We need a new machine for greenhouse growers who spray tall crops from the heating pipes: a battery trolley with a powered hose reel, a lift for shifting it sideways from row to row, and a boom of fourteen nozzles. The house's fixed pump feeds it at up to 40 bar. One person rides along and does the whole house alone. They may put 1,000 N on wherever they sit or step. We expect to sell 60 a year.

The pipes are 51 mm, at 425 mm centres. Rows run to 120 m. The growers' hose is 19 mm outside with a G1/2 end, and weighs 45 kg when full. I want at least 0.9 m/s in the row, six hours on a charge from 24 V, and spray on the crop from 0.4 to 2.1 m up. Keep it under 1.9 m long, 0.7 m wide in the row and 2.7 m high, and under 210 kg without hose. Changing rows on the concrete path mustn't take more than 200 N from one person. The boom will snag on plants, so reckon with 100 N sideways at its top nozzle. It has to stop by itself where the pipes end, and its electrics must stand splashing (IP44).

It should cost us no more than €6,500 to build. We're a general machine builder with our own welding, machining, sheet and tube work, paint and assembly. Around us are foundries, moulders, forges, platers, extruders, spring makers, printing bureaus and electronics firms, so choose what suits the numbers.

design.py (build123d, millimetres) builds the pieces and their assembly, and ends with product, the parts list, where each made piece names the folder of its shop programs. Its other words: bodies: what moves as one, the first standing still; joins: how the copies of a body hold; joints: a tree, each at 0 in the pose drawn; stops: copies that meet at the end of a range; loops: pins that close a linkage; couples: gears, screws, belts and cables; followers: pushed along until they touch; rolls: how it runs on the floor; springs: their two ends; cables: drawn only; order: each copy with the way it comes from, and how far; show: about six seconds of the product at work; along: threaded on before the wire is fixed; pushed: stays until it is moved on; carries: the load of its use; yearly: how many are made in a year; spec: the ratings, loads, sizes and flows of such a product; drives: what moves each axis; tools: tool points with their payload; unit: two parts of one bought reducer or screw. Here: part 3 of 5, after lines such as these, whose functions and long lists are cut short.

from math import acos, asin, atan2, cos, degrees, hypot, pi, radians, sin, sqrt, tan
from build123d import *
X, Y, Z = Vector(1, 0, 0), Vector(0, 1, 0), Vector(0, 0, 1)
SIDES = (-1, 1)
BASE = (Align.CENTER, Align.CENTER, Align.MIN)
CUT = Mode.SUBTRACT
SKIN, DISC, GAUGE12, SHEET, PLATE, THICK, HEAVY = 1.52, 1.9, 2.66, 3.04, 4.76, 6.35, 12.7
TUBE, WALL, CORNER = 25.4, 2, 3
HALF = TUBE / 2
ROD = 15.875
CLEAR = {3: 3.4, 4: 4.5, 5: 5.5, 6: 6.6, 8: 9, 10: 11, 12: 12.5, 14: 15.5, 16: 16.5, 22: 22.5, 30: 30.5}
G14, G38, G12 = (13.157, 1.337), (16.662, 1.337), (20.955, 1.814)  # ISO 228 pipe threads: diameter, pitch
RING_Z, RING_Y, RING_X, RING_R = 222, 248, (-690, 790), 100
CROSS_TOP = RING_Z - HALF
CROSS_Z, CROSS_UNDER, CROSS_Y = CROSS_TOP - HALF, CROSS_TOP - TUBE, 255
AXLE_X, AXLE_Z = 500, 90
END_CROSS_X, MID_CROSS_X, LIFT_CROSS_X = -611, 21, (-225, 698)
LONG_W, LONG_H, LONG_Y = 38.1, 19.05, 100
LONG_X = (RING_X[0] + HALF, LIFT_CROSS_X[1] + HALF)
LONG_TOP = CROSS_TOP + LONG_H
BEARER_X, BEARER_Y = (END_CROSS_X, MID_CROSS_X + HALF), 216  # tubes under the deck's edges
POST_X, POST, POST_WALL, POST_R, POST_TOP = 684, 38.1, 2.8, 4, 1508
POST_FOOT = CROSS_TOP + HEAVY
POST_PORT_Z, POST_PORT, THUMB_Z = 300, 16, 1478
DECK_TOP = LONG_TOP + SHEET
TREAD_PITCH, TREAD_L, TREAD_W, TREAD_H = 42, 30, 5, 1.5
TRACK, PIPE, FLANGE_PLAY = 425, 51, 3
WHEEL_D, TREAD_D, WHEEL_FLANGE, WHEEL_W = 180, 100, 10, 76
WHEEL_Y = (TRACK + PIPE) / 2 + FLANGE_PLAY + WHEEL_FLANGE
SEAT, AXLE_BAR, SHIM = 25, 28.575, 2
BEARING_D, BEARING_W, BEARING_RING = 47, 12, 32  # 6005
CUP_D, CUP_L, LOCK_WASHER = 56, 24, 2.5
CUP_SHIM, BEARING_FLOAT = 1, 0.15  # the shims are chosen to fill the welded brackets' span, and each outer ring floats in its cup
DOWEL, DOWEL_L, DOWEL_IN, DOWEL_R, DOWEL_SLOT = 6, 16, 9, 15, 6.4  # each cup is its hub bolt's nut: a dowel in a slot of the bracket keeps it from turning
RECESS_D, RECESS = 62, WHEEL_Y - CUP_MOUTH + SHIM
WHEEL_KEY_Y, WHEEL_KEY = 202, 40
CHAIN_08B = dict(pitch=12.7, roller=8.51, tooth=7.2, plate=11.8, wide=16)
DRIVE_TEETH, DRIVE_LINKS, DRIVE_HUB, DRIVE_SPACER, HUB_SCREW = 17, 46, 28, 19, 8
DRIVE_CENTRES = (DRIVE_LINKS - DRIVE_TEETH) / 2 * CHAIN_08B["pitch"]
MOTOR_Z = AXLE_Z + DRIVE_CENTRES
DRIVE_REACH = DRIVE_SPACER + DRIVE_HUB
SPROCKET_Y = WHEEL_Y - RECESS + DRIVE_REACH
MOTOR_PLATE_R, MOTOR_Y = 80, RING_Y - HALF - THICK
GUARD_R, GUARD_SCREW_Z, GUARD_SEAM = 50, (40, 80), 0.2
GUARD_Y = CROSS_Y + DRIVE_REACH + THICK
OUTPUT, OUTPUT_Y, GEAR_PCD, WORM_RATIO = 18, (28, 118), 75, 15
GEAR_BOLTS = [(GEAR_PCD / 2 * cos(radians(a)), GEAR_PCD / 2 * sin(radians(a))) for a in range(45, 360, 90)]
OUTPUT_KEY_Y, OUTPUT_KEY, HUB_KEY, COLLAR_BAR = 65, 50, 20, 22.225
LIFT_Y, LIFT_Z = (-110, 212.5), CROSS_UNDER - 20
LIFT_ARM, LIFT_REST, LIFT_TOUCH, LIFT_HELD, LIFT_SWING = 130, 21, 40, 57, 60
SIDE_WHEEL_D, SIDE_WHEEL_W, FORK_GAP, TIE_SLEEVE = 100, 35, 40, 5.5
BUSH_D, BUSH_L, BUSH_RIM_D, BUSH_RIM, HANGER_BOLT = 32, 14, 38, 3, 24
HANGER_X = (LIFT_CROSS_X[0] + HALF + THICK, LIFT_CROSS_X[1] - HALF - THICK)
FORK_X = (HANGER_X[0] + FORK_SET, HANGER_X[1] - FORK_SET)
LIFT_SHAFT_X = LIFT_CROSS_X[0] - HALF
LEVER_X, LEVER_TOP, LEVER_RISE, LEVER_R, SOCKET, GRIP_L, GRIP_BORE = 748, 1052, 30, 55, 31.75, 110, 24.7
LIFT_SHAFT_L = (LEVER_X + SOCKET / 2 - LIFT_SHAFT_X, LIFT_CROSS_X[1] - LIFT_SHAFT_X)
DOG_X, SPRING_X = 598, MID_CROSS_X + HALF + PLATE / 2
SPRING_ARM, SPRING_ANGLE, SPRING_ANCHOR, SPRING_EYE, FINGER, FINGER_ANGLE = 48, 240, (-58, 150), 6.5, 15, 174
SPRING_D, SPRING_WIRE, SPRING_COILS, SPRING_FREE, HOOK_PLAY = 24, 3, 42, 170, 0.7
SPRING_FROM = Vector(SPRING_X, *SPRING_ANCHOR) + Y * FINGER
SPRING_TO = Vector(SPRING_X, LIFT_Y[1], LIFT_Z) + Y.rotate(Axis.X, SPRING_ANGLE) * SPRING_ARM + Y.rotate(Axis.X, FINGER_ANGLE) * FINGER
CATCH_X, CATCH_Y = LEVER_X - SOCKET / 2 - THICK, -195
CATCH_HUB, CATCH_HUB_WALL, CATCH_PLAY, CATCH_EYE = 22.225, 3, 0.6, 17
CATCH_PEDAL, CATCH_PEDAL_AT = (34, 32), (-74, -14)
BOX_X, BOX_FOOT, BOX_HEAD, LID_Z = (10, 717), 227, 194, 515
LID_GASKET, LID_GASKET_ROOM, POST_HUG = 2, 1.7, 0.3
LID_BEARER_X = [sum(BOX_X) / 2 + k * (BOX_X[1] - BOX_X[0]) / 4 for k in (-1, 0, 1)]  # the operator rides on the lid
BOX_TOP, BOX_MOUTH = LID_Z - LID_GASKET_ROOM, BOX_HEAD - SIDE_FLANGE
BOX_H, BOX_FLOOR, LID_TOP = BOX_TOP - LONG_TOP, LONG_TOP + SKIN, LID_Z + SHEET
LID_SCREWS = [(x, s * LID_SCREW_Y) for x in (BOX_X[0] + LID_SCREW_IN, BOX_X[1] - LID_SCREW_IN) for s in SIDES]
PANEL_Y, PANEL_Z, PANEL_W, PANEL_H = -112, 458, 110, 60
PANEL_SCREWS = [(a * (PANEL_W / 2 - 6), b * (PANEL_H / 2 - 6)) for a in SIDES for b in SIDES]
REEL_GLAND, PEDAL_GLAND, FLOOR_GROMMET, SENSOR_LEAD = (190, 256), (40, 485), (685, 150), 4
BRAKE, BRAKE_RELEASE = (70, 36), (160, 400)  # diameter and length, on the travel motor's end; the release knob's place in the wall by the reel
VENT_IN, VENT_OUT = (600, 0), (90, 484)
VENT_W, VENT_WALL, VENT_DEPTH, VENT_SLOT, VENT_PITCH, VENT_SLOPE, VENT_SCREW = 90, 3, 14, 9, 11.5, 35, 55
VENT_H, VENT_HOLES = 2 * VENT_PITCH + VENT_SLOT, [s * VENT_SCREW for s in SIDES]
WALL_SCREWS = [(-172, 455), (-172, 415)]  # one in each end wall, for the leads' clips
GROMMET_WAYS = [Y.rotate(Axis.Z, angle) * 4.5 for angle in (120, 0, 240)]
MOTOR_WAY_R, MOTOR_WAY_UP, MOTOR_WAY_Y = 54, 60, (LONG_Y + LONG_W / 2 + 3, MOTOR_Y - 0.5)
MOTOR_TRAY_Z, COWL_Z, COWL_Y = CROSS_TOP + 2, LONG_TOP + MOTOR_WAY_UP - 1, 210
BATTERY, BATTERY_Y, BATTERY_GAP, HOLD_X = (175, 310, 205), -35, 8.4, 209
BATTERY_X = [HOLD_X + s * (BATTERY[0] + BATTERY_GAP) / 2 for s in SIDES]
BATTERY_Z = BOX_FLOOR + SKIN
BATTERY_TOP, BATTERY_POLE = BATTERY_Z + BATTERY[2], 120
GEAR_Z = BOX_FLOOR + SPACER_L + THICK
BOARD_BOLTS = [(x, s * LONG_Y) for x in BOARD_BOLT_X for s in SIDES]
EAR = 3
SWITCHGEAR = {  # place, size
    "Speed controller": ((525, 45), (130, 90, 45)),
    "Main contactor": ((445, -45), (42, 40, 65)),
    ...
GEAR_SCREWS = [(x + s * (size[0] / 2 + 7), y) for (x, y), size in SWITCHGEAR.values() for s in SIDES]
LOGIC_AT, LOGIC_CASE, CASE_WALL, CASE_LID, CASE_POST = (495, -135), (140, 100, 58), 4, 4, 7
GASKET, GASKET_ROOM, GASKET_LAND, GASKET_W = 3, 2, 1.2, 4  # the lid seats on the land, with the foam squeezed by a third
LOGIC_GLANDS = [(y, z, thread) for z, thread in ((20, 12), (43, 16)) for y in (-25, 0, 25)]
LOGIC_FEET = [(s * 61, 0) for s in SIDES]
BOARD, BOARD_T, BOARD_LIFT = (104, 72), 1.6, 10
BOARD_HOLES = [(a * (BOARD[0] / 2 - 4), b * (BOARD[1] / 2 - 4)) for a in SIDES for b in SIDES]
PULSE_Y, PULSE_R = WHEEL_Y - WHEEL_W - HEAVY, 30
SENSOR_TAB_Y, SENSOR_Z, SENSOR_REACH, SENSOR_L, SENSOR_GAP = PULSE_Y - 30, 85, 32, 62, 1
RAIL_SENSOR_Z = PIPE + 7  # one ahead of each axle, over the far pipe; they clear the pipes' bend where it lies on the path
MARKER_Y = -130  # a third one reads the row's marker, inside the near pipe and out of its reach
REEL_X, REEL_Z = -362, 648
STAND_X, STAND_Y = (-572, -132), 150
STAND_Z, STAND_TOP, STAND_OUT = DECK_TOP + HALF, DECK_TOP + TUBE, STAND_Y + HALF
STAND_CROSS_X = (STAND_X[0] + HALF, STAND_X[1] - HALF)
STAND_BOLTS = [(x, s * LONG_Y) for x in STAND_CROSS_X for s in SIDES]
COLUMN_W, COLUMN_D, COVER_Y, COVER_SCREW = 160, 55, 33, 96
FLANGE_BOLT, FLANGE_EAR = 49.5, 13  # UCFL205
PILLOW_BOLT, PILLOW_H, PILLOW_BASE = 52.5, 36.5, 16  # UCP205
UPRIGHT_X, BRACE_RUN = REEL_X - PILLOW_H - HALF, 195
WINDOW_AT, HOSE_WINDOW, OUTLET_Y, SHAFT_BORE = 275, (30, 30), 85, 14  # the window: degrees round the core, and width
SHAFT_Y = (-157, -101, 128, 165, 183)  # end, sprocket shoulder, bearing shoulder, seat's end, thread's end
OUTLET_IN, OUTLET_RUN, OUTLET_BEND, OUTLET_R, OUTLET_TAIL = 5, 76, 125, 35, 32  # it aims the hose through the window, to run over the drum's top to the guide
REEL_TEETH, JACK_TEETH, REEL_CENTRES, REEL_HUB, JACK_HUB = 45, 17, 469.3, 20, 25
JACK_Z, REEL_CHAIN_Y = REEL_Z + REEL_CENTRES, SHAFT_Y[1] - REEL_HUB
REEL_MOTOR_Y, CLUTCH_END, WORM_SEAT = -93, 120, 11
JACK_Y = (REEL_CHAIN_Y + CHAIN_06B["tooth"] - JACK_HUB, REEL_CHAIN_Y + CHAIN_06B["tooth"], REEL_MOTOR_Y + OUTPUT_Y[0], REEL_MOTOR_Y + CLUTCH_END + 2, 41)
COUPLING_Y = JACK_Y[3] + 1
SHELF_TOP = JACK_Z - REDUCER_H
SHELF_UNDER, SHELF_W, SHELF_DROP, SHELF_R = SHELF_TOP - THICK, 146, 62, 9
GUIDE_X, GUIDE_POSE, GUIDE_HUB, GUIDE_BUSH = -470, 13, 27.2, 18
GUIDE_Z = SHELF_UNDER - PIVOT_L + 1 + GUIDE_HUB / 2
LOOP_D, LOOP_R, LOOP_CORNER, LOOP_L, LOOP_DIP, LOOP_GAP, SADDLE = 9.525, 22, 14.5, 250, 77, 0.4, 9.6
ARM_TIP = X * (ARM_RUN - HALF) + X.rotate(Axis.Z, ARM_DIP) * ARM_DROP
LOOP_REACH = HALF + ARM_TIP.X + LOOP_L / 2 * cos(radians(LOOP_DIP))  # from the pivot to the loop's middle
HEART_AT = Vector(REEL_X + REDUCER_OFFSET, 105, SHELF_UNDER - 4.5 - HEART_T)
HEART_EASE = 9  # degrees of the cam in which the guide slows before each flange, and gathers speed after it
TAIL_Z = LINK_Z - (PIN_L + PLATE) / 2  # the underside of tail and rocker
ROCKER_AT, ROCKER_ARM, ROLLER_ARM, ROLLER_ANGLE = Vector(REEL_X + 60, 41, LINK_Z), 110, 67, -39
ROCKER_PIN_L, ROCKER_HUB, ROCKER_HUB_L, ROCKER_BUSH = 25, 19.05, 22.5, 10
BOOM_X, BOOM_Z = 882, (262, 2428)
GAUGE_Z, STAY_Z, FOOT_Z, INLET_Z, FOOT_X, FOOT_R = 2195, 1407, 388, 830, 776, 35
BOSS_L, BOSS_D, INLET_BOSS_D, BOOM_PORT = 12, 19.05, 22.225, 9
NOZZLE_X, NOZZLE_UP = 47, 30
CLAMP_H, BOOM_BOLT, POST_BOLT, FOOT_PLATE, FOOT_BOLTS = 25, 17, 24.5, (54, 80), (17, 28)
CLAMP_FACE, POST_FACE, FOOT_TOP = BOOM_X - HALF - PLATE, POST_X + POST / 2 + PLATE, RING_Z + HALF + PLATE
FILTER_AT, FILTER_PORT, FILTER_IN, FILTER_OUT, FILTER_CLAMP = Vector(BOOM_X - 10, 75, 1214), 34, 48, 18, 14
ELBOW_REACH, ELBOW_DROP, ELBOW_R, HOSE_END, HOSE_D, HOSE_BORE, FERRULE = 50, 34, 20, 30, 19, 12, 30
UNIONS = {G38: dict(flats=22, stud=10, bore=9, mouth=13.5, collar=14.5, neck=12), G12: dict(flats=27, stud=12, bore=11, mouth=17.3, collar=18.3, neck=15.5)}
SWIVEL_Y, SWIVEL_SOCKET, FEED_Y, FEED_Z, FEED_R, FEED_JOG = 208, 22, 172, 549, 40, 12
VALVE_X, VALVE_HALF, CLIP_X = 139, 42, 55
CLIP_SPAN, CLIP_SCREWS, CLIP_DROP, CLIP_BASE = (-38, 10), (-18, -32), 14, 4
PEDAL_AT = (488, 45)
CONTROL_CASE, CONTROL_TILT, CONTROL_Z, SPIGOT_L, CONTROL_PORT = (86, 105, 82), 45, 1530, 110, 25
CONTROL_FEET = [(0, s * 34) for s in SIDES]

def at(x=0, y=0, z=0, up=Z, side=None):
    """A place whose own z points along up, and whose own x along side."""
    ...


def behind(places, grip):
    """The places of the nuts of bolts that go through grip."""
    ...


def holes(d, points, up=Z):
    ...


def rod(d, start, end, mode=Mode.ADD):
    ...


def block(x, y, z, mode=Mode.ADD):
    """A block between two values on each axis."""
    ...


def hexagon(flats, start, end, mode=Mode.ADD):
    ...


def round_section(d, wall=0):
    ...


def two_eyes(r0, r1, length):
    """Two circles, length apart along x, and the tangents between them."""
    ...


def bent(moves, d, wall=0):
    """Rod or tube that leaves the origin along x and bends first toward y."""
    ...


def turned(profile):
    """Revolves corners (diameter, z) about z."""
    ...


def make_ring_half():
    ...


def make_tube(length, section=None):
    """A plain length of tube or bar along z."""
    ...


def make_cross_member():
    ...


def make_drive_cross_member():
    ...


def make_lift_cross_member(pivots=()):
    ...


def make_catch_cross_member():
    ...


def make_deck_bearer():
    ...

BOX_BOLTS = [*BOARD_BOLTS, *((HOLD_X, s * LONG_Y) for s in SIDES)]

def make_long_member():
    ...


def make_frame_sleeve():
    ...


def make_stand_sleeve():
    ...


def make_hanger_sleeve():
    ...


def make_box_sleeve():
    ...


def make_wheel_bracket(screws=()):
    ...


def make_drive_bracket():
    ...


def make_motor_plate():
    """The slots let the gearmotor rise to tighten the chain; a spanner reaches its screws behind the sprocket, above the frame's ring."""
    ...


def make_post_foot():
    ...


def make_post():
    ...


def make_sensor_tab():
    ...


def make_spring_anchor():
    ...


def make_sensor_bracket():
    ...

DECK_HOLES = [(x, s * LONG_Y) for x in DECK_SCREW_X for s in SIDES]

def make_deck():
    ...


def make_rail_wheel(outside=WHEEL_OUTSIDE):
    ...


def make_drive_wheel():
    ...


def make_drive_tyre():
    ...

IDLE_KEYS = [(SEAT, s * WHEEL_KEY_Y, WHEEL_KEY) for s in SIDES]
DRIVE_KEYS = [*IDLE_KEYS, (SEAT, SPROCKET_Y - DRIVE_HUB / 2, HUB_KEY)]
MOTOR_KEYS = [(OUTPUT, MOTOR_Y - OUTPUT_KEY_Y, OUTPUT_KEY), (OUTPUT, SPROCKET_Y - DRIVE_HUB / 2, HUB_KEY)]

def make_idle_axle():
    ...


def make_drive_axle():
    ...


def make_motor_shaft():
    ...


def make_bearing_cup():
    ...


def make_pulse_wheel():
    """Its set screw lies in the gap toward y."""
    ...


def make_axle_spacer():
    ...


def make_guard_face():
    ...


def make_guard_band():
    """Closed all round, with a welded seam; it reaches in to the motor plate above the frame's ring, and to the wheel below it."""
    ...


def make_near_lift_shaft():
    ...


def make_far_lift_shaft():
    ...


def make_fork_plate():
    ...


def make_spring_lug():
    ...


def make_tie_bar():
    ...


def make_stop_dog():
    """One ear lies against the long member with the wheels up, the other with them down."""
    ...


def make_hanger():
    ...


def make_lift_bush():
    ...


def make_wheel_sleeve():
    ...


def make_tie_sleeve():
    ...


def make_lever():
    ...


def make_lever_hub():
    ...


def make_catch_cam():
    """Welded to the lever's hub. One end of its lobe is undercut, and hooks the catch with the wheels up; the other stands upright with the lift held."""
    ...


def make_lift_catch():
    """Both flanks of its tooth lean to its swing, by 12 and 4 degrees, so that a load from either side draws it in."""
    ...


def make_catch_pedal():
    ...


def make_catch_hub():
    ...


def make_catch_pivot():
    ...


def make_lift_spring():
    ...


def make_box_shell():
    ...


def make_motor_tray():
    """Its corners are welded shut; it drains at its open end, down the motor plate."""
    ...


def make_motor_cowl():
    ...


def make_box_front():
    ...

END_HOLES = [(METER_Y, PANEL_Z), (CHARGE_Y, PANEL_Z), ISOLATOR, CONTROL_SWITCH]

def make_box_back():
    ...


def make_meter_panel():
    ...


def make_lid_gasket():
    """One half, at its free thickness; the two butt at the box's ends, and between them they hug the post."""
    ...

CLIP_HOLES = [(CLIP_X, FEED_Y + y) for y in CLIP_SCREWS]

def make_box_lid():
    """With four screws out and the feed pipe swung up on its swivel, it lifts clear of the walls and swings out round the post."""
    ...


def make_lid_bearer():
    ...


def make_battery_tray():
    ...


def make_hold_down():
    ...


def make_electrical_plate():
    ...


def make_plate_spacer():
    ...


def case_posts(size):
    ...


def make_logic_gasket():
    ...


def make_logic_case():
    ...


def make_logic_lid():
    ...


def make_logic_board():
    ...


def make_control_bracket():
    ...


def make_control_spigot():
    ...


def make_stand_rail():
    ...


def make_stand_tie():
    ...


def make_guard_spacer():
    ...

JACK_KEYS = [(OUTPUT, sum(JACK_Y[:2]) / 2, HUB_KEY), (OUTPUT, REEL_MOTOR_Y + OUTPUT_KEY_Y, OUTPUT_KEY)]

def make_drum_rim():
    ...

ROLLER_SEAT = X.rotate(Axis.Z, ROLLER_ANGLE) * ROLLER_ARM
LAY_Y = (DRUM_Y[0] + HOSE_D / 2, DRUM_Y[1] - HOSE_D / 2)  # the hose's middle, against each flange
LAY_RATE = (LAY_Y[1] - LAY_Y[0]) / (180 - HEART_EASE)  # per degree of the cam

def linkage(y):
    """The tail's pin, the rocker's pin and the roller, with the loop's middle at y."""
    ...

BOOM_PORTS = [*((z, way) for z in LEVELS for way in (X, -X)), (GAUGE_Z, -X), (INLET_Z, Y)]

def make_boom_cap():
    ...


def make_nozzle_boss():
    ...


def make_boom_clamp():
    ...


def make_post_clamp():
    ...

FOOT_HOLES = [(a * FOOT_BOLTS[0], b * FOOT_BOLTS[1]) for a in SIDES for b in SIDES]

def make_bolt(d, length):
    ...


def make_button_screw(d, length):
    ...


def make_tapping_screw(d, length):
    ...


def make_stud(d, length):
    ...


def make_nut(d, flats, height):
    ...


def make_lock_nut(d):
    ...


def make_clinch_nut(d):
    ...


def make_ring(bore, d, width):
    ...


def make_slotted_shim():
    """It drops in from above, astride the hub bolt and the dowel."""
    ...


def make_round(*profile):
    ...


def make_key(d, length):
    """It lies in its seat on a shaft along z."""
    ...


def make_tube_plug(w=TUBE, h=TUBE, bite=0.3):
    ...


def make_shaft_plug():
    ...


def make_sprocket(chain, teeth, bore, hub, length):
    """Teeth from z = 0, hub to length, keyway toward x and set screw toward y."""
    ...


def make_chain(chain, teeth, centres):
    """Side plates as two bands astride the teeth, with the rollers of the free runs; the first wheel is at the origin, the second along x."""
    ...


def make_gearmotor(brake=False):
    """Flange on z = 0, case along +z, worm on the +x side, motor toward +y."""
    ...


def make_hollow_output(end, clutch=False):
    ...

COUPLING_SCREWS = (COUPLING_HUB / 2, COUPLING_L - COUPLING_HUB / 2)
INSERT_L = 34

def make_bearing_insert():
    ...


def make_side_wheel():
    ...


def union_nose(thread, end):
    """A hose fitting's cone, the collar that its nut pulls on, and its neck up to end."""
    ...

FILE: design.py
def make_hose_end():
    with BuildPart() as piece:
        add(union_nose(G12, HOSE_END))
        rod(HOSE_D + 4, (0, 0, HOSE_END - 4), (0, 0, HOSE_END + FERRULE))
        holes(UNIONS[G12]["bore"], [(0, 0)])
        rod(HOSE_D, (0, 0, HOSE_END), (0, 0, HOSE_END + FERRULE), CUT)
    return piece.part


def make_hose_elbow():
    """Its cone points along -x, and its ferrule along +y."""
    bore, neck, straight = UNIONS[G38]["bore"], UNIONS[G38]["neck"], ELBOW_REACH - ELBOW_R
    with BuildPart() as piece:
        add(at(up=X) * union_nose(G38, straight))
        add(Pos(straight) * bent([("BEND", 90, ELBOW_R), ("FEED", ELBOW_DROP - ELBOW_R)], neck, (neck - bore) / 2))
        rod(HOSE_D + 4, (ELBOW_REACH, ELBOW_DROP - 4, 0), (ELBOW_REACH, ELBOW_DROP + FERRULE, 0))
        rod(bore, (ELBOW_REACH, ELBOW_DROP - 5, 0), (ELBOW_REACH, ELBOW_DROP, 0), CUT)
        rod(HOSE_D, (ELBOW_REACH, ELBOW_DROP, 0), (ELBOW_REACH, ELBOW_DROP + FERRULE, 0), CUT)
    return piece.part


def make_hose(start, leaving, through, end, arriving):
    """A hose from the floor of one ferrule, at its origin, to that of another."""
    a, b, c = leaving * (FERRULE + 2), end - start - arriving * (FERRULE + 2), end - start
    with BuildPart() as piece:
        with BuildLine() as way:
            Line((0, 0, 0), a)
            Spline(a, *[Vector(p) - start for p in through], b, tangents=(leaving, arriving), tangent_scalars=(1, 1))
            Line(b, c)
        sweep(at(up=leaving) * round_section(HOSE_D, (HOSE_D - HOSE_BORE) / 2), path=way.wire())
    return piece.part


FILTER_TAPS = [(BOOM_X - FILTER_AT.X + a * BOOM_BOLT, b * FILTER_CLAMP) for a in SIDES for b in SIDES]


def make_filter():
    pad, middle = HALF - FILTER_AT.Y, BOOM_X - FILTER_AT.X
    with BuildPart() as piece:
        turned([(0, -118), (16, -118), (16, -104), (26, -100), (38, -86), (42, -22), (52, -20), (52, -6), (48, -4), (48, 54), (56, 56), (56, 63), (0, 66)])
        block((middle - 25, middle + 25), (pad, pad + 16), (-24, 24))
        block((-12, 12), (pad, 0), (0, 20))
        for s, z in ((-1, FILTER_IN), (1, FILTER_OUT)):
            rod(26, (0, 0, z), (s * FILTER_PORT, 0, z))
        rod(30, (0, 0, -84), (0, 0, 56), CUT)
        for s, z in ((-1, FILTER_IN), (1, FILTER_OUT)):
            rod(11, (0, 0, z), (s * FILTER_PORT, 0, z), CUT)
            rod(G38[0], (s * (FILTER_PORT - 12), 0, z), (s * FILTER_PORT, 0, z), CUT)
        for x, z in FILTER_TAPS:
            rod(6, (x, pad, z), (x, pad + 14, z), CUT)
    return piece.part


def make_nozzle_holder():
    """Screws in along -z; its anti-drip check points along x."""
    with BuildPart() as piece:
        turned([(0, -9), (G14[0], -9), (G14[0], 0), (17, 0), (17, 30), (20, 32), (20, NOZZLE_X - 11), (11, NOZZLE_X - 11), (11, NOZZLE_X + 11), (0, NOZZLE_X + 11)])
        hexagon(19, (0, 0, 0), (0, 0, 7))
        hexagon(16, (0, 0, NOZZLE_X + 11), (0, 0, NOZZLE_X + 16))
        rod(16, (0, 0, 19), (18, 0, 19))
        rod(21, (18, 0, 19), (27, 0, 19))
        rod(13, (27, 0, 19), (32, 0, 19))
        rod(6, (0, 0, -9), (0, 0, NOZZLE_X + 4), CUT)
        holes(5, [(0, 0, NOZZLE_X)], X)
    return piece.part


def make_nozzle_head():
    """Turns about z, and sprays along x."""
    with BuildPart() as piece:
        turned([(11.06, -11), (19, -11), (23, -8), (23, 8), (19, 11), (11.06, 11)])
        rod(14, (8, 0, 0), (18, 0, 0))
        rod(G38[0], (18, 0, 0), (28, 0, 0))
        rod(19.5, (0, 0, -4), (0, 0, 4), CUT)
        rod(6, (0, 0, 0), (28, 0, 0), CUT)
    return piece.part


def make_nozzle_tip():
    with BuildPart() as piece:
        hexagon(20, (0, 0, -9), (0, 0, 3))
        turned([(0, 3), (13, 3), (12, 10), (9, 14), (0, 14)])
        rod(G38[0], (0, 0, -9), (0, 0, 0), CUT)
        rod(6, (0, 0, 0), (0, 0, 10), CUT)
        holes(2, [(0, 0)])
    return piece.part


def make_gauge():
    with BuildPart() as piece:
        turned([(0, -9), (G14[0], -9), (G14[0], 0), (12, 0), (12, 24), (56, 24), (62, 27), (62, 48), (67, 48), (67, 55), (57, 55), (57, 52), (60, 52), (60, 51), (0, 51)])
        hexagon(17, (0, 0, 0), (0, 0, 12))
    return piece.part


def make_gauge_dial():
    with BuildPart() as piece:
        rod(60, (0, 0, 0), (0, 0, 1))
        extrude(Pos(Z=1) * Rot(Z=130) * two_eyes(2.5, 0.5, 23), 1)
        with PolarLocations(25, 11, start_angle=135, angular_range=297):
            Box(5, 0.8, 0.3, align=BASE, mode=CUT)
    return piece.part


def make_pipe_clip():
    """Open at the top: the pipe snaps in, and is free to float."""
    with BuildPart() as piece:
        block((-9, 9), CLIP_SPAN, (-CLIP_DROP, CLIP_BASE - CLIP_DROP))
        block((-9, 9), (-5, 5), (-CLIP_DROP, 0))
        rod(ROD + 3.5, (-9, 0, 0), (9, 0, 0))
        holes(ROD + 0.3, [(0, 0, 0)], X)
        with BuildSketch(Plane.YZ):
            Polygon((-7.3, 0), (7.3, 0), (7.3, 4), (10, 10), (-10, 10), (-7.3, 4), align=None)
        extrude(amount=9, both=True, mode=CUT)
        holes(CLEAR[4], [(0, y) for y in CLIP_SCREWS])
    return piece.part


def make_clip_foot():
    with BuildPart() as piece:
        block((-9, 9), CLIP_SPAN, (0, FEED_Z - LID_TOP - CLIP_DROP))
        holes(CLEAR[4], [(0, y) for y in CLIP_SCREWS])
    return piece.part


def make_battery():
    with BuildPart() as piece:
        with BuildSketch():
            RectangleRounded(*BATTERY[:2], 6)
        extrude(amount=BATTERY[2])
        for s in SIDES:
            rod(18, (0, s * BATTERY_POLE, BATTERY[2]), (0, s * BATTERY_POLE, BATTERY[2] + 20))
    return piece.part


def make_switchgear(name):
    """A block with two ears and two terminal studs."""
    length, width, height = SWITCHGEAR[name][1]
    with BuildPart() as piece:
        with BuildSketch():
            RectangleRounded(length, width, 3)
        extrude(amount=height)
        block((-length / 2 - 13, length / 2 + 13), (-9, 9), (0, EAR))
        holes(CLEAR[4], [(s * (length / 2 + 7), 0) for s in SIDES])
        for s in SIDES:
            rod(8, (s * length / 4, 0, height), (s * length / 4, 0, height + 10))
    return piece.part


def make_panel_part(thread, depth, *front):
    """A threaded barrel behind the panel, and the outline (diameter, z) in front of it."""
    return make_round((0, -depth), (thread, -depth), (thread, 0), *front, (0, front[-1][1]))


def make_battery_meter():
    with BuildPart() as piece:
        block((-26, 26), (-16, 16), (0, 6))
        block((-21, 21), (-10, 10), (5.5, 6), CUT)
        rod(22, (0, 0, 0), (0, 0, -32))
    return piece.part

def make_isolator():
    with BuildPart() as piece:
        turned([(0, -42), (22, -42), (22, 0), (34, 0), (34, 8), (14, 10), (14, 24), (0, 24)])
        block((-22, 22), (-4, 4), (24, 38))
    return piece.part


def make_control_switch():
    with BuildPart() as piece:
        turned([(0, -30), (22, -30), (22, 0), (30, 0), (30, 4), (24, 6), (0, 6)])
        block((-3, 3), (-11, 11), (6, 14))
    return piece.part


def make_length_knob():
    with BuildPart() as piece:
        add(make_panel_part(12, 25, (16, 0), (16, 2), (13, 3), (12, 10)))
        block((0, 8), (-0.5, 0.5), (9.5, 10), CUT)
    return piece.part


GLANDS = {12: (15, 16.7, 22), 16: (19, 21.2, 25)}  # across flats, dome, height
GLAND_NUTS = {12: (15, 4), 16: (20, 5)}


def make_gland(d):
    flats, dome, height = GLANDS[d]
    with BuildPart() as piece:
        turned([(0, -8), (d, -8), (d, 5.5), (dome, 5.5), (dome, height - 6), (0.72 * dome, height), (0, height)])
        hexagon(flats, (0, 0, 0), (0, 0, 3.5))
        holes(d / 2 + 1, [(0, 0)])
    return piece.part


def make_grommet(t, hole=CLEAR[22], bore=16):
    return make_round((bore, -3), (hole - 0.5, -3), (hole + 2, -1), (hole + 2, 0), (hole, 0), (hole, t), (hole + 5, t), (hole + 5, t + 2.5), (bore, t + 2.5))


def make_floor_grommet():
    """Each sensor's lead has a hole of its own."""
    with BuildPart() as piece:
        add(make_grommet(SKIN, bore=0))
        holes(SENSOR_LEAD, GROMMET_WAYS)
    return piece.part


def make_vent():
    """Three passages that fall outward and shed spray; the screen behind them is left out"""
    fall, width = VENT_DEPTH * tan(radians(VENT_SLOPE)), VENT_W / 2 + VENT_WALL
    top, bottom = VENT_H / 2 + VENT_WALL, -VENT_H / 2 - fall - VENT_WALL
    with BuildPart() as piece:
        with BuildSketch(Plane.YZ):
            Polygon((bottom, 0), (top, 0), (top, EAR), (top - fall + EAR, VENT_DEPTH), (bottom, VENT_DEPTH), align=None)
        extrude(amount=width, both=True)
        with BuildSketch():
            SlotCenterToCenter(2 * VENT_SCREW, 14)
        extrude(amount=EAR)
        with BuildSketch(Plane.YZ):
            with GridLocations(VENT_PITCH, 0, 3, 1):
                Polygon((-VENT_SLOT / 2, 0), (VENT_SLOT / 2, 0), (VENT_SLOT / 2 - fall, VENT_DEPTH), (-VENT_SLOT / 2 - fall, VENT_DEPTH), align=None)
        extrude(amount=VENT_W / 2, both=True, mode=CUT)
        holes(CLEAR[4], [(x, 0) for x in VENT_HOLES])
    return piece.part


def make_foot_switch():
    with BuildPart() as piece:
        with BuildSketch(Plane.XZ) as side:
            Polygon((-42, 0), (42, 0), (42, 16), (-42, 28), align=None)
            fillet(side.vertices().group_by(Axis.Y)[1] + side.vertices().group_by(Axis.Y)[2], 4)
        extrude(amount=33, both=True)
    return piece.part


# ======== Places
def along_y(x, y, z, way=1):
    """A place on a shaft that lies across the cart, with its keyway up."""
    return at(x, y, z, up=Y * way, side=Z)


def set_screw(hub, z, shaft, length):
    return hub * at(0, shaft / 2 + length, z, up=Y)


def keys_on(shaft, seats, length):
    return [shaft * Pos(Z=middle) for _, middle, size in seats if size == length]


IDLE, DRIVE, MOTOR = along_y(-AXLE_X, 0, AXLE_Z), along_y(AXLE_X, 0, AXLE_Z), along_y(AXLE_X, 0, MOTOR_Z)
REEL, JACK = along_y(REEL_X, 0, REEL_Z), along_y(REEL_X, 0, JACK_Z)
CUP_SHIMS = [along_y(x, y, AXLE_Z, -1 if y > 0 else 1) for x, y in ((-AXLE_X, -CROSS_Y), (-AXLE_X, CROSS_Y), (AXLE_X, -CROSS_Y), (AXLE_X, CROSS_Y + DRIVE_REACH))]
CUPS = [shim * Pos(Z=CUP_SHIM) for shim in CUP_SHIMS]
BRACKETS = [at(*shim.position, up=Y * s, side=X * -s) for shim, s in zip(CUP_SHIMS, SIDES * 2)]
DRIVE_WHEELS = [along_y(AXLE_X, s * WHEEL_Y, AXLE_Z, -s) for s in SIDES]
PULSE_WHEEL = along_y(-AXLE_X, PULSE_Y, AXLE_Z) * Rot(Z=90)
AXLE_SPROCKET, MOTOR_SPROCKET = along_y(AXLE_X, SPROCKET_Y, AXLE_Z, -1), along_y(AXLE_X, SPROCKET_Y, MOTOR_Z, -1)
REEL_SPROCKET, JACK_SPROCKET = along_y(REEL_X, REEL_CHAIN_Y, REEL_Z), along_y(REEL_X, JACK_Y[1], JACK_Z, -1)
TRAVEL_MOTOR, REEL_MOTOR = along_y(AXLE_X, MOTOR_Y, MOTOR_Z, -1), along_y(REEL_X, REEL_MOTOR_Y, JACK_Z)
HUBS = [  # place, set screw's seat along it, shaft
    (PULSE_WHEEL, HEAVY / 2, SEAT),
    (AXLE_SPROCKET, DRIVE_HUB - HUB_SCREW, SEAT),
    (MOTOR_SPROCKET, DRIVE_HUB - HUB_SCREW, OUTPUT),
    (REEL_SPROCKET, REEL_HUB - HUB_SCREW, SEAT),
    (JACK_SPROCKET, JACK_HUB - HUB_SCREW, OUTPUT),
    *((JACK * Pos(Z=COUPLING_Y), z, WORM_SEAT) for z in COUPLING_SCREWS),
]
INSERTS = [along_y(REEL_X, SHEET + 2 - STAND_OUT, REEL_Z), along_y(REEL_X, SHAFT_Y[2] + INSERT_L, REEL_Z, -1) * Rot(Z=180)]
COLLARS = [(TRAVEL_MOTOR, OUTPUT_Y[1] - 6, OUTPUT), (REEL_MOTOR, CLUTCH_END - 6, OUTPUT), *((place, INSERT_L - 5, SEAT) for place in INSERTS)]
GEARMOTOR_WASHERS = [motor * at(x, y, -THICK, up=-Z) for motor in (TRAVEL_MOTOR, REEL_MOTOR) for x, y in GEAR_BOLTS]

ARM_WAY = Vector(0, -cos(radians(LIFT_REST)), -sin(radians(LIFT_REST)))
LEVER_WAY = Vector(0, cos(radians(LEVER_RISE)), sin(radians(LEVER_RISE)))
SIDE_AXLES = [at(*(Vector(x, y, LIFT_Z) + ARM_WAY * LIFT_ARM), up=X) for y in LIFT_Y for x in FORK_X]
FORK_OUT = FORK_GAP / 2 + PLATE
HANGERS = [at(x, y, LIFT_Z, up=X * s, side=Y * s) for y in LIFT_Y for x, s in zip(HANGER_X, SIDES)]
HANGER_SLEEVES = [at(x - HALF, y + s * HANGER_BOLT, CROSS_Z, up=X) for y in LIFT_Y for x in LIFT_CROSS_X for s in SIDES]
HANGER_BOLTS = [at(x, y + s * HANGER_BOLT, CROSS_Z, up=-X) for y in LIFT_Y for x in (LIFT_CROSS_X[0] - HALF, HANGER_X[1]) for s in SIDES]
LEVER_HUB = at(LEVER_X, LIFT_Y[0], LIFT_Z, up=X, side=LEVER_WAY)
LEVER_BOLT = LEVER_HUB * at(0, SOCKET / 2, 0, up=Y)
CATCH_PIVOT = at(LIFT_CROSS_X[1] + HALF, CATCH_Y, CROSS_Z, up=X)
CATCH = at(CATCH_X, CATCH_Y, CROSS_Z, up=X)

GUIDE = Pos(GUIDE_X, 0, GUIDE_Z) * Rot(Z=GUIDE_POSE + 180)
GUIDE_ARM = GUIDE * at(HALF, up=Y)
GUIDE_LOOP = GUIDE_ARM * Pos(ARM_TIP) * Rot(Z=LOOP_DIP) * Rot(X=90) * Pos(LOOP_L / 2 + LOOP_GAP, -LOOP_R)
LOOP_Y = -LOOP_REACH * sin(radians(GUIDE_POSE))
TAIL_PIN, ROCKER_PIN, ROLLER_AT = linkage(LOOP_Y)
HEART_POSE = Rot(Z=(LOOP_Y - LAY_Y[0]) / LAY_RATE + HEART_EASE / 2)
HEART, REDUCER_WHEEL = Pos(HEART_AT) * HEART_POSE, Pos(HEART_AT.X, HEART_AT.Y, SHELF_TOP) * HEART_POSE
ROCKER = at(ROCKER_AT.X, ROCKER_AT.Y, TAIL_Z, side=ROCKER_PIN - ROCKER_AT)
ROCKER_MIDDLE = Pos(ROCKER_AT.X, ROCKER_AT.Y, SHELF_UNDER - ROCKER_PIN_L / 2)
ROLLER = ROCKER * Pos(ROLLER_SEAT + Z * PLATE)

BOSSES = [at(*(Vector(BOOM_X, 0, z) + way * HALF), up=way, side=-Z) for z, way in BOOM_PORTS]
HOLDERS = [boss * Pos(Z=BOSS_L) for boss in BOSSES[:14]]
HEADS = [holder * Pos(Z=NOZZLE_X) * Rot(Z=-90 - NOZZLE_UP) for holder in HOLDERS]
BOOM_CLAMPS = [at(BOOM_X + s * HALF, 0, z, up=X * s) for z in (FOOT_Z, STAY_Z) for s in SIDES]
FILTER_CLAMPS = [at(BOOM_X, -HALF, FILTER_AT.Z + s * FILTER_CLAMP, up=-Y) for s in SIDES]
POST_CLAMPS = [at(POST_X + s * POST / 2, 0, STAY_Z, up=X * s) for s in SIDES]
CLAMP_BOLTS = [*(at(RING_X[1] + x, y, FOOT_TOP) for x, y in FOOT_HOLES), *(clamp * Pos(s * BOOM_BOLT, 0, PLATE) for clamp in BOOM_CLAMPS[1::2] for s in SIDES)]
POST_BOLTS = [POST_CLAMPS[0] * Pos(s * POST_BOLT, 0, PLATE) for s in SIDES]
ELBOWS = [at(*(FILTER_AT + Vector(-FILTER_PORT, 0, FILTER_IN)), up=-Y, side=-X), at(*(FILTER_AT + Vector(FILTER_PORT, 0, FILTER_OUT)), up=Y, side=X),
    at(BOOM_X, HALF + BOSS_L, INLET_Z, up=X, side=Y)]
FERRULES = [(elbow * Pos(ELBOW_REACH, ELBOW_DROP)).position for elbow in ELBOWS]
ELBOW_PORTS = [elbow * at(up=X, side=Z) for elbow in ELBOWS]
VALVE_PORT = at(VALVE_X + VALVE_HALF, FEED_Y, FEED_Z, up=X)
HOSE_START = VALVE_PORT.position + X * HOSE_END
TIES = [(903, 42, 748), (859, 50, 1042)]
FEED_HOSE = [(400, 155, 538), (560, 112, 532), (690, 74, 533), (805, 52, 548), (875, 44, 620), TIES[0], (905, 42, 900), TIES[1], (802, 71, 1128)]
TIE_WAYS = [Vector(x - BOOM_X, y) for x, y, _ in TIES]
LINK_HOSE = [(944, 75, 1118), (902, 75, 1068), (881, 75, 990)]
OUTLET = REEL * Pos(OUTLET_IN, 0, OUTLET_Y) * Rot(X=180)
OUTLET_END = OUTLET * Pos(OUTLET_RUN, OUTLET_R) * Rot(Z=OUTLET_BEND) * at(OUTLET_TAIL, -OUTLET_R, up=X, side=Z)

CONTROL = Pos(POST_X, 0, CONTROL_Z) * Rot(Y=-CONTROL_TILT) * Pos(Z=GAUGE12)
CONSOLE = CONTROL * Pos(Z=CONTROL_CASE[2] + CASE_LID)
LOGIC = Pos(*LOGIC_AT, GEAR_Z)
END_PARTS = [at(BOX_X[1] + panel, y, z, up=X) for (y, z), panel in zip(END_HOLES, (SKIN, SKIN, 0, 0))]
METER_SCREWS = [at(BOX_X[1] + SKIN, PANEL_Y + y, PANEL_Z + z, up=X) for y, z in PANEL_SCREWS]
LOGIC_PORTS = [LOGIC * at(LOGIC_CASE[0] / 2, y, z, up=X) for y, z, _ in LOGIC_GLANDS]
VENTS = [at(*VENT_IN, LONG_TOP, up=-Z, side=Y), at(BOX_X[0], *VENT_OUT, up=-X, side=-Y)]
VENT_SCREWS = [vent * Pos(x, 0, EAR) for vent in VENTS for x in VENT_HOLES]
END_SCREWS = [at(x, *spot, up=X * s) for x, spot, s in zip(BOX_X, WALL_SCREWS, SIDES)]
PEDAL_PORT = at(BOX_X[1], *PEDAL_GLAND, up=X)
SENSOR_BRACKETS = [at(x + s * HALF, y, SENSOR_Z, side=X * s) for x, y, s in ((END_CROSS_X, TRACK / 2, -1), (LIFT_CROSS_X[1], TRACK / 2, 1), (END_CROSS_X, MARKER_Y, -1))]
SENSORS = [at(-AXLE_X, PULSE_Y - SENSOR_GAP, AXLE_Z + PULSE_R, up=Y), *(bracket * at(SENSOR_REACH, 0, RAIL_SENSOR_Z - SENSOR_Z, up=-Z) for bracket in SENSOR_BRACKETS)]
SENSOR_SEAT = at(-AXLE_X, SENSOR_TAB_Y, AXLE_Z + PULSE_R, up=Y)
RAIL_SENSOR_SEATS = [bracket * Pos(SENSOR_REACH, 0, SHEET) for bracket in SENSOR_BRACKETS]

STAND_SCREWS = [at(x, y, STAND_TOP) for x, y in STAND_BOLTS]
STAND_SLEEVES = [*(at(x, y, DECK_TOP) for x, y in STAND_BOLTS), *(at(UPRIGHT_X - HALF, STAND_Y, REEL_Z + s * PILLOW_BOLT, up=X) for s in SIDES)]
PLATE_SCREWS = [at(x, y, GEAR_Z) for x, y in BOARD_BOLTS]
FLANGE_BOLTS = [at(REEL_X, -STAND_OUT, REEL_Z + s * FLANGE_BOLT, up=-Y) for s in SIDES]
PILLOW_BOLTS = [at(UPRIGHT_X - HALF, STAND_Y, REEL_Z + s * PILLOW_BOLT, up=-X) for s in SIDES]
PILLOW_NUTS = behind(PILLOW_BOLTS, TUBE + PILLOW_BASE)
COVER_SCREWS = [at(REEL_X + COLUMN_W / 2 + SKIN, COVER_Y - STAND_OUT, REEL_Z + s * COVER_SCREW, up=X) for s in SIDES]
UNDER_SHELF = Pos(REEL_X, 0, SHELF_UNDER)

if __name__ == "__main__":
    cross_member, deck_bearer, long_member, ring_half = make_cross_member(), make_deck_bearer(), make_long_member(), make_ring_half()
    drive_wheel, drive_tyre, lid_bearer, lid_gasket = make_drive_wheel(), make_drive_tyre(), make_lid_bearer(), make_lid_gasket()
    wheel_bracket, sensor_bracket, rail_wheel, bearing_cup = make_wheel_bracket(), make_sensor_bracket(), make_rail_wheel(), make_bearing_cup()
    fork_plate, hanger, lift_bush, wheel_sleeve, tie_sleeve, side_wheel = make_fork_plate(), make_hanger(), make_lift_bush(), make_wheel_sleeve(), make_tie_sleeve(), make_side_wheel()
    stand_rail, stand_tie, drum_rim, plate_spacer = make_stand_rail(), make_stand_tie(), make_drum_rim(), make_plate_spacer()
    boom_cap, nozzle_boss, boom_clamp, post_clamp = make_boom_cap(), make_nozzle_boss(), make_boom_clamp(), make_post_clamp()
    holder, head, tip, elbow = make_nozzle_holder(), make_nozzle_head(), make_nozzle_tip(), make_hose_elbow()
    gearmotor, battery, insert, plug, tapping_screw = make_gearmotor(), make_battery(), make_bearing_insert(), make_tube_plug(), make_tapping_screw(2.9, 9.5)
    hanger_sleeve, box_sleeve, guard_spacer = make_hanger_sleeve(), make_box_sleeve(), make_guard_spacer()
    nut6, nut8, nut10 = (make_lock_nut(d) for d in (6, 8, 10))
    washer6, washer8, washer10 = make_ring(6.4, 12, 1.6), make_ring(8.4, 16, 1.6), make_ring(10.5, 20, 2)
    assembly = Compound(children=[
        # Frame
        *[Pos(sum(RING_X) / 2, s * RING_Y, RING_Z) * Rot(Z=90 + 90 * s) * ring_half for s in SIDES],  # Ring half
        *[at(x, -CROSS_Y, CROSS_Z, up=Y) * cross_member for x in (END_CROSS_X, -AXLE_X, MID_CROSS_X)],  # Cross member
        at(LIFT_CROSS_X[0], -CROSS_Y, CROSS_Z, up=Y) * make_lift_cross_member(),  # Lift cross member-1
        at(LIFT_CROSS_X[1], -CROSS_Y, CROSS_Z, up=Y) * make_catch_cross_member(),  # Catch cross member-1
        at(AXLE_X, -CROSS_Y, CROSS_Z, up=Y) * make_drive_cross_member(),  # Drive cross member-1
        *[at(LONG_X[0], s * LONG_Y, CROSS_TOP + LONG_H / 2, up=X) * long_member for s in SIDES],  # Long member
        *[at(BEARER_X[0], s * BEARER_Y, CROSS_TOP + LONG_H / 2, up=X) * deck_bearer for s in SIDES],  # Deck bearer
        *[Pos(x, y, CROSS_TOP) * make_frame_sleeve() for x, y in STAND_BOLTS],  # Frame sleeve
        *[Pos(x, y, CROSS_TOP) * box_sleeve for x, y in BOX_BOLTS],  # Box sleeve
        *[place * hanger_sleeve for place in HANGER_SLEEVES],  # Hanger sleeve
        CATCH_PIVOT * Pos(Z=-TUBE) * make_stand_sleeve(),  # Catch sleeve-1
        *[place * wheel_bracket for place in BRACKETS[:3]],  # Wheel bracket
        BRACKETS[3] * make_drive_bracket(),  # Drive bracket-1
        at(AXLE_X, MOTOR_Y + THICK, MOTOR_Z, up=-Y) * make_motor_plate(),  # Motor plate-1
        Pos(POST_X, 0, CROSS_TOP) * make_post_foot(),  # Post foot-1
        Pos(POST_X, 0, POST_FOOT) * make_post(),  # Post-1
        at(POST_X + POST / 2, 0, THUMB_Z, up=X) * make_nut(6, 10, 5.2),  # Thumb nut-1
        at(-AXLE_X, SENSOR_TAB_Y, AXLE_Z + PULSE_R, up=-Y) * make_sensor_tab(),  # Sensor tab-1
        *[place * sensor_bracket for place in SENSOR_BRACKETS],  # Sensor bracket
        at(SPRING_X - PLATE / 2, *SPRING_ANCHOR, up=X) * make_spring_anchor(),  # Spring anchor-1
        *[at(x, s * CROSS_Y, CROSS_Z, up=Y * s) * plug for x in (END_CROSS_X, MID_CROSS_X, *LIFT_CROSS_X) for s in SIDES],  # Tube plug
        *[at(x, s * STAND_OUT, STAND_Z, up=Y * s) * plug for s in SIDES for x in STAND_CROSS_X],  # Tube plug
        *[at(LONG_X[1], s * LONG_Y, CROSS_TOP + LONG_H / 2, up=X) * make_tube_plug(LONG_W, LONG_H) for s in SIDES],  # Long member plug
        *[at(x, y * BEARER_Y, CROSS_TOP + LONG_H / 2, up=X * s) * make_tube_plug(LONG_H, LONG_H, 0.2) for x, s in zip(BEARER_X, SIDES) for y in SIDES],  # Bearer plug
        Pos(Z=LONG_TOP) * make_deck(),  # Deck-1
        *[Pos(x, y, DECK_TOP) * make_tapping_screw(4.8, 13) for x, y in DECK_HOLES],  # Deck screw
        # Axles
        IDLE * make_idle_axle(),  # Idle axle-1
        DRIVE * make_drive_axle(),  # Drive axle-1
        *[along_y(-AXLE_X, s * WHEEL_Y, AXLE_Z, -s) * rail_wheel for s in SIDES],  # Idle wheel
        *[place * drive_wheel for place in DRIVE_WHEELS],  # Drive wheel
        *[place * Pos(Z=WHEEL_FLANGE) * drive_tyre for place in DRIVE_WHEELS],  # Drive tyre
        *[place * make_key(SEAT, WHEEL_KEY) for axle in (IDLE, DRIVE) for place in keys_on(axle, IDLE_KEYS, WHEEL_KEY)],  # Wheel key
        *[cup * bearing_cup for cup in CUPS],  # Bearing cup
        *[cup * Pos(-DOWEL_R, 0, DOWEL_IN - DOWEL_L) * make_tube(DOWEL_L, round_section(DOWEL)) for cup in CUPS],  # Cup dowel
        *[place * make_slotted_shim() for place in CUP_SHIMS],  # Cup shim
        *[cup * Pos(Z=CUP_L - BEARING_W) * make_ring(BEARING_RING + 0.2, BEARING_D, BEARING_W) for cup in CUPS],  # Axle bearing outer
        *[cup * Pos(Z=CUP_L - BEARING_W) * make_ring(SEAT, BEARING_RING, BEARING_W) for cup in CUPS],  # Axle bearing inner
        *[cup * Pos(Z=CUP_L) * make_ring(SEAT + 0.1, BEARING_RING, SHIM) for cup in CUPS],  # Axle shim
        *[place * Pos(Z=THICK) * make_ring(10.7, 16.6, LOCK_WASHER) for place in BRACKETS],  # Hub washer
        *[place * Pos(Z=THICK + LOCK_WASHER) * make_bolt(10, 20) for place in BRACKETS],  # Hub bolt
        PULSE_WHEEL * make_pulse_wheel(),  # Pulse wheel-1
        # Travel drive
        DRIVE * Pos(Z=WHEEL_Y - RECESS) * make_axle_spacer(),  # Axle spacer-1
        AXLE_SPROCKET * make_sprocket(CHAIN_08B, DRIVE_TEETH, SEAT, 50, DRIVE_HUB),  # Axle sprocket-1
        keys_on(DRIVE, DRIVE_KEYS, HUB_KEY)[0] * make_key(SEAT, HUB_KEY),  # Axle sprocket key-1
        TRAVEL_MOTOR * make_gearmotor(brake=True),  # Travel gearmotor-1
        TRAVEL_MOTOR * make_hollow_output(OUTPUT_Y[1]),  # Travel output-1
        MOTOR * make_motor_shaft(),  # Motor shaft-1
        MOTOR_SPROCKET * make_sprocket(CHAIN_08B, DRIVE_TEETH, OUTPUT, 43, DRIVE_HUB),  # Motor sprocket-1
        along_y(AXLE_X, SPROCKET_Y - CHAIN_08B["tooth"] / 2, AXLE_Z) * make_chain(CHAIN_08B, (DRIVE_TEETH, DRIVE_TEETH), DRIVE_CENTRES),  # Travel chain-1
        *[place * washer6 for place in GEARMOTOR_WASHERS],  # Gearmotor washer
        *[place * Pos(Z=1.6) * make_bolt(6, 16) for place in GEARMOTOR_WASHERS],  # Gearmotor screw
        *[place * make_key(OUTPUT, OUTPUT_KEY) for place in keys_on(MOTOR, MOTOR_KEYS, OUTPUT_KEY) + keys_on(JACK, JACK_KEYS, OUTPUT_KEY)],  # Output key
        *[place * make_key(OUTPUT, HUB_KEY) for place in keys_on(MOTOR, MOTOR_KEYS, HUB_KEY) + keys_on(JACK, JACK_KEYS, HUB_KEY)],  # Sprocket key
        *[set_screw(*hub, 10) * make_stud(6, 10) for hub in HUBS],  # Hub set screw
        *[set_screw(*collar, 6) * make_stud(6, 6) for collar in COLLARS],  # Collar set screw
        at(AXLE_X, GUARD_Y + SKIN, AXLE_Z, up=-Y) * make_guard_face(),  # Guard face-1
        at(AXLE_X, GUARD_Y, AXLE_Z, up=-Y) * make_guard_band(),  # Guard band-1
        *[at(AXLE_X, GUARD_Y + SKIN, AXLE_Z + z, up=Y) * make_button_screw(6, 8) for z in GUARD_SCREW_Z],  # Guard screw
        # Lift
        at(LIFT_SHAFT_X, LIFT_Y[0], LIFT_Z, up=X, side=LEVER_WAY) * make_near_lift_shaft(),  # Near lift shaft-1
        at(LIFT_SHAFT_X, LIFT_Y[1], LIFT_Z, up=X) * make_far_lift_shaft(),  # Far lift shaft-1
        *[at(x, y, LIFT_Z, up=X * s) * make_shaft_plug() for y, length in zip(LIFT_Y, LIFT_SHAFT_L) for x, s in zip((LIFT_SHAFT_X, LIFT_SHAFT_X + length), SIDES)],  # Shaft plug
        *[at(x + offset, y, LIFT_Z, up=X, side=ARM_WAY) * fork_plate for y in LIFT_Y for x in FORK_X for offset in (-FORK_OUT, FORK_GAP / 2)],  # Fork plate
        at(DOG_X, LIFT_Y[0], LIFT_Z, up=X) * make_stop_dog(),  # Stop dog-1
        at(SPRING_X - PLATE / 2, LIFT_Y[1], LIFT_Z, up=X) * Rot(Z=SPRING_ANGLE) * make_spring_lug(),  # Spring lug-1
        at(*SPRING_FROM, up=SPRING_TO - SPRING_FROM) * Pos(Z=HOOK_PLAY) * make_lift_spring(),  # Lift spring-1
        *[place * hanger for place in HANGERS],  # Hanger
        *[place * lift_bush for place in HANGERS],  # Lift bush
        *[place * washer8 for place in HANGER_BOLTS],  # Hanger washer
        *[place * Pos(Z=1.6) * make_bolt(8, 45) for place in HANGER_BOLTS],  # Hanger bolt
        *[place * nut8 for place in behind(HANGER_BOLTS, THICK + TUBE)],  # Hanger nut
        *[place * side_wheel for place in SIDE_AXLES],  # Side wheel
        *[place * Pos(Z=-FORK_GAP / 2) * wheel_sleeve for place in SIDE_AXLES],  # Wheel sleeve
        *[place * at(z=-FORK_OUT, up=-Z) * make_bolt(8, 60) for place in SIDE_AXLES[::2]],  # Wheel bolt
        *[place * at(z=-FORK_OUT, up=-Z) * make_bolt(8, 70) for place in SIDE_AXLES[1::2]],  # Tie bolt
        *[place * Pos(Z=FORK_OUT) * tie_sleeve for place in SIDE_AXLES[1::2]],  # Tie sleeve
        *[place * Pos(Z=FORK_OUT + TIE_SLEEVE) * washer8 for place in SIDE_AXLES[1::2]],  # Tie washer
        *[place * Pos(Z=FORK_OUT + extra) * nut8 for place, extra in zip(SIDE_AXLES, (0, TIE_SLEEVE + 1.6) * 2)],  # Wheel nut
        SIDE_AXLES[1] * Pos(Z=FORK_OUT + (TIE_SLEEVE - PLATE) / 2) * make_tie_bar(),  # Tie bar-1
        LEVER_HUB * make_lever_hub(),  # Lever hub-1
        LEVER_HUB * Pos(X=SOCKET / 2) * make_lever(),  # Lever-1
        Pos(LEVER_X, 0, LEVER_TOP) * make_round((GRIP_BORE, 0), (GRIP_BORE, -GRIP_L), (29, -GRIP_L), (29, 0), (25, 3), (0, 3), (0, 0)),  # Lever grip-1
        LEVER_BOLT * make_bolt(10, 45),  # Lever bolt-1
        behind([LEVER_BOLT], SOCKET)[0] * nut10,  # Lever nut-1
        at(CATCH_X, LIFT_Y[0], LIFT_Z, up=X) * make_catch_cam(),  # Catch cam-1
        CATCH * make_lift_catch(),  # Lift catch-1
        CATCH * at(*CATCH_PEDAL_AT, THICK / 2, up=Y, side=Z) * make_catch_pedal(),  # Catch pedal-1

        CATCH_PIVOT * Pos(Z=CATCH_PLAY) * make_catch_hub(),  # Catch hub-1
        CATCH_PIVOT * make_catch_pivot(),  # Catch pivot-1
        CATCH_PIVOT * Pos(Z=TUBE) * washer10,  # Catch washer-1
        CATCH_PIVOT * Pos(Z=TUBE + 2) * make_bolt(10, 70),  # Catch bolt-1
        behind([CATCH_PIVOT], TUBE)[0] * nut10,  # Catch nut-1
        # Box
        Pos(Z=LONG_TOP) * make_box_shell(),  # Box shell-1
        Pos(BOX_X[0], 0, LONG_TOP) * make_box_front(),  # Box front-1
        at(BOX_X[1], 0, LONG_TOP, side=-X) * make_box_back(),  # Box back-1
        *[at(x, y, BOX_TOP - SKIN, up=-Z) * make_clinch_nut(5) for x, y in LID_SCREWS],  # Clinch nut
        *[place * make_vent() for place in VENTS],  # Vent
        *[place * make_button_screw(4, 8) for place in VENT_SCREWS],  # Vent screw
        *[place * make_clinch_nut(4) for place in behind(VENT_SCREWS, EAR + SKIN)],  # Vent clinch nut
        *[place * make_button_screw(5, 8) for place in END_SCREWS],  # Wall screw
        *[place * make_clinch_nut(5) for place in behind(END_SCREWS, SKIN)],  # Wall clinch nut
        Pos(AXLE_X, 0, MOTOR_TRAY_Z) * make_motor_tray(),  # Motor tray-1
        at(AXLE_X, MOTOR_WAY_Y[1], COWL_Z, up=-Y) * make_motor_cowl(),  # Motor cowl-1
        *[at(z=BOX_TOP + LID_GASKET / 2, up=Z * s) * Pos(Z=-LID_GASKET / 2) * lid_gasket for s in SIDES],  # Lid gasket
        Pos(Z=LID_Z) * make_box_lid(),  # Box lid-1
        *[at(x, 0, LID_Z - HALF, up=Y) * lid_bearer for x in LID_BEARER_X],  # Lid bearer
        *[Pos(x, y, LID_TOP) * make_button_screw(5, 10) for x, y in LID_SCREWS],  # Lid screw
        *[at(x, y, LID_Z, up=-Z) * make_clinch_nut(4) for x, y in CLIP_HOLES],  # Small clinch nut
        Pos(HOLD_X, BATTERY_Y, BOX_FLOOR) * make_battery_tray(),  # Battery tray-1
        *[Pos(x, BATTERY_Y, BATTERY_Z) * Rot(Z=turn) * battery for x, turn in zip(BATTERY_X, (0, 180))],  # Battery
        Pos(HOLD_X, 0, BATTERY_TOP) * make_hold_down(),  # Hold down-1
        *[Pos(HOLD_X, s * LONG_Y, BATTERY_TOP + 19) * make_stud(8, 260) for s in SIDES],  # Battery rod
        *[place * nut8 for s in SIDES for place in (at(HOLD_X, s * LONG_Y, BATTERY_TOP + PLATE), at(HOLD_X, s * LONG_Y, CROSS_TOP, up=-Z))],  # Battery nut
        # Electrics
        *[Pos(x, y, BOX_FLOOR) * plate_spacer for x, y in BOARD_BOLTS],  # Plate spacer
        Pos(Z=GEAR_Z - THICK) * make_electrical_plate(),  # Electrical plate-1
        *[place * make_bolt(8, 50) for place in PLATE_SCREWS],  # Plate bolt
        *[place * nut8 for place in behind(PLATE_SCREWS, GEAR_Z - CROSS_TOP)],  # Plate nut
        Pos(*SWITCHGEAR["Speed controller"][0], GEAR_Z) * make_switchgear("Speed controller"),  # Speed controller-1
        Pos(*SWITCHGEAR["Main contactor"][0], GEAR_Z) * make_switchgear("Main contactor"),  # Main contactor-1
        Pos(*SWITCHGEAR["Reel controller"][0], GEAR_Z) * make_switchgear("Reel controller"),  # Reel controller-1
        Pos(*SWITCHGEAR["Main fuse"][0], GEAR_Z) * make_switchgear("Main fuse"),  # Main fuse-1
        Pos(*SWITCHGEAR["Reel fuse"][0], GEAR_Z) * make_switchgear("Reel fuse"),  # Reel fuse-1
        Pos(*SWITCHGEAR["Control fuse"][0], GEAR_Z) * make_switchgear("Control fuse"),  # Control fuse-1
        Pos(*SWITCHGEAR["Minus busbar"][0], GEAR_Z) * make_switchgear("Minus busbar"),  # Minus busbar-1
        *[Pos(x, y, GEAR_Z + EAR) * make_button_screw(4, 10) for x, y in GEAR_SCREWS],  # Switchgear screw
        LOGIC * make_logic_case(),  # Logic case-1
        LOGIC * Pos(Z=BOARD_LIFT) * make_logic_board(),  # Logic board-1
        LOGIC * Pos(Z=LOGIC_CASE[2] - GASKET_ROOM) * make_logic_gasket(),  # Logic gasket-1
        LOGIC * Pos(Z=LOGIC_CASE[2]) * make_logic_lid(),  # Logic lid-1
        *[place * make_gland(12) for place in LOGIC_PORTS[:3]],  # Logic gland
        *[place * make_nut(12, *GLAND_NUTS[12]) for place in behind(LOGIC_PORTS[:3], CASE_WALL)],  # Logic gland nut
        *[place * make_gland(16) for place in LOGIC_PORTS[3:]],  # Harness gland
        *[place * make_nut(16, *GLAND_NUTS[16]) for place in behind(LOGIC_PORTS[3:], CASE_WALL)],  # Harness gland nut
        *[LOGIC * Pos(x, y, BOARD_LIFT + BOARD_T) * tapping_screw for x, y in BOARD_HOLES],  # Board screw
        *[case * Pos(x, y, CASE_WALL) * make_button_screw(4, 10) for case, feet in ((LOGIC, LOGIC_FEET), (CONTROL, CONTROL_FEET)) for x, y in feet],  # Case screw
        *[case * Pos(x, y, size[2] + CASE_LID) * make_tapping_screw(2.9, 13) for case, size in ((LOGIC, LOGIC_CASE), (CONTROL, CONTROL_CASE)) for x, y in case_posts(size)],  # Case lid screw
        at(BOX_X[1], PANEL_Y, PANEL_Z, up=X) * make_meter_panel(),  # Meter panel-1
        *[place * make_button_screw(4, 8) for place in METER_SCREWS],  # Panel screw
        *[place * make_clinch_nut(4) for place in behind(METER_SCREWS, 2 * SKIN)],  # Panel clinch nut
        END_PARTS[0] * make_battery_meter(),  # Battery meter-1
        END_PARTS[1] * make_panel_part(22, 30, (32, 0), (32, 4), (26, 5), (26, 10)),  # Charging socket-1
        END_PARTS[2] * make_isolator(),  # Isolator-1
        END_PARTS[3] * make_control_switch(),  # Control switch-1
        *[at(BOX_X[1] - SKIN, place.position.Y, place.position.Z, up=-X) * make_nut(22, 27, 5) for place in END_PARTS],  # Panel nut
        at(BOX_X[0], *REEL_GLAND, up=-X) * make_gland(16),  # Reel gland-1
        at(BOX_X[0] + SKIN, *REEL_GLAND, up=X) * make_nut(16, *GLAND_NUTS[16]),  # Gland nut-1
        at(BOX_X[0], *BRAKE_RELEASE, up=-X) * make_panel_part(12, 18, (18, 0), (18, 3), (8, 4), (8, 16), (26, 18), (26, 26)),  # Brake release-1
        at(BOX_X[0] + SKIN, *BRAKE_RELEASE, up=X) * make_nut(12, 15, 3),  # Release nut-1
        PEDAL_PORT * make_gland(12),  # Pedal gland-1
        behind([PEDAL_PORT], SKIN)[0] * make_nut(12, *GLAND_NUTS[12]),  # Pedal gland nut-1
        Pos(*FLOOR_GROMMET, LONG_TOP) * make_floor_grommet(),  # Floor grommet-1
        SENSORS[0] * make_stud(12, SENSOR_L),  # Proximity sensor-1
        *[place * make_nut(12, 18, 6) for place in (SENSOR_SEAT, *behind([SENSOR_SEAT], PLATE))],  # Sensor nut
        *[place * make_stud(30, SENSOR_L) for place in SENSORS[1:]],  # Rail sensor
        *[place * make_nut(30, 36, 5) for place in RAIL_SENSOR_SEATS + behind(RAIL_SENSOR_SEATS, SHEET)],  # Rail sensor nut
        Pos(*PEDAL_AT, LID_TOP + TREAD_H) * make_foot_switch(),  # Foot switch-1
        # Control box
        Pos(POST_X, 0, CONTROL_Z) * make_control_spigot(),  # Control spigot-1
        CONTROL * make_control_bracket(),  # Control bracket-1
        *[CONTROL * at(x, y, -GAUGE12, up=-Z) * make_clinch_nut(4) for x, y in CONTROL_FEET],  # Small clinch nut
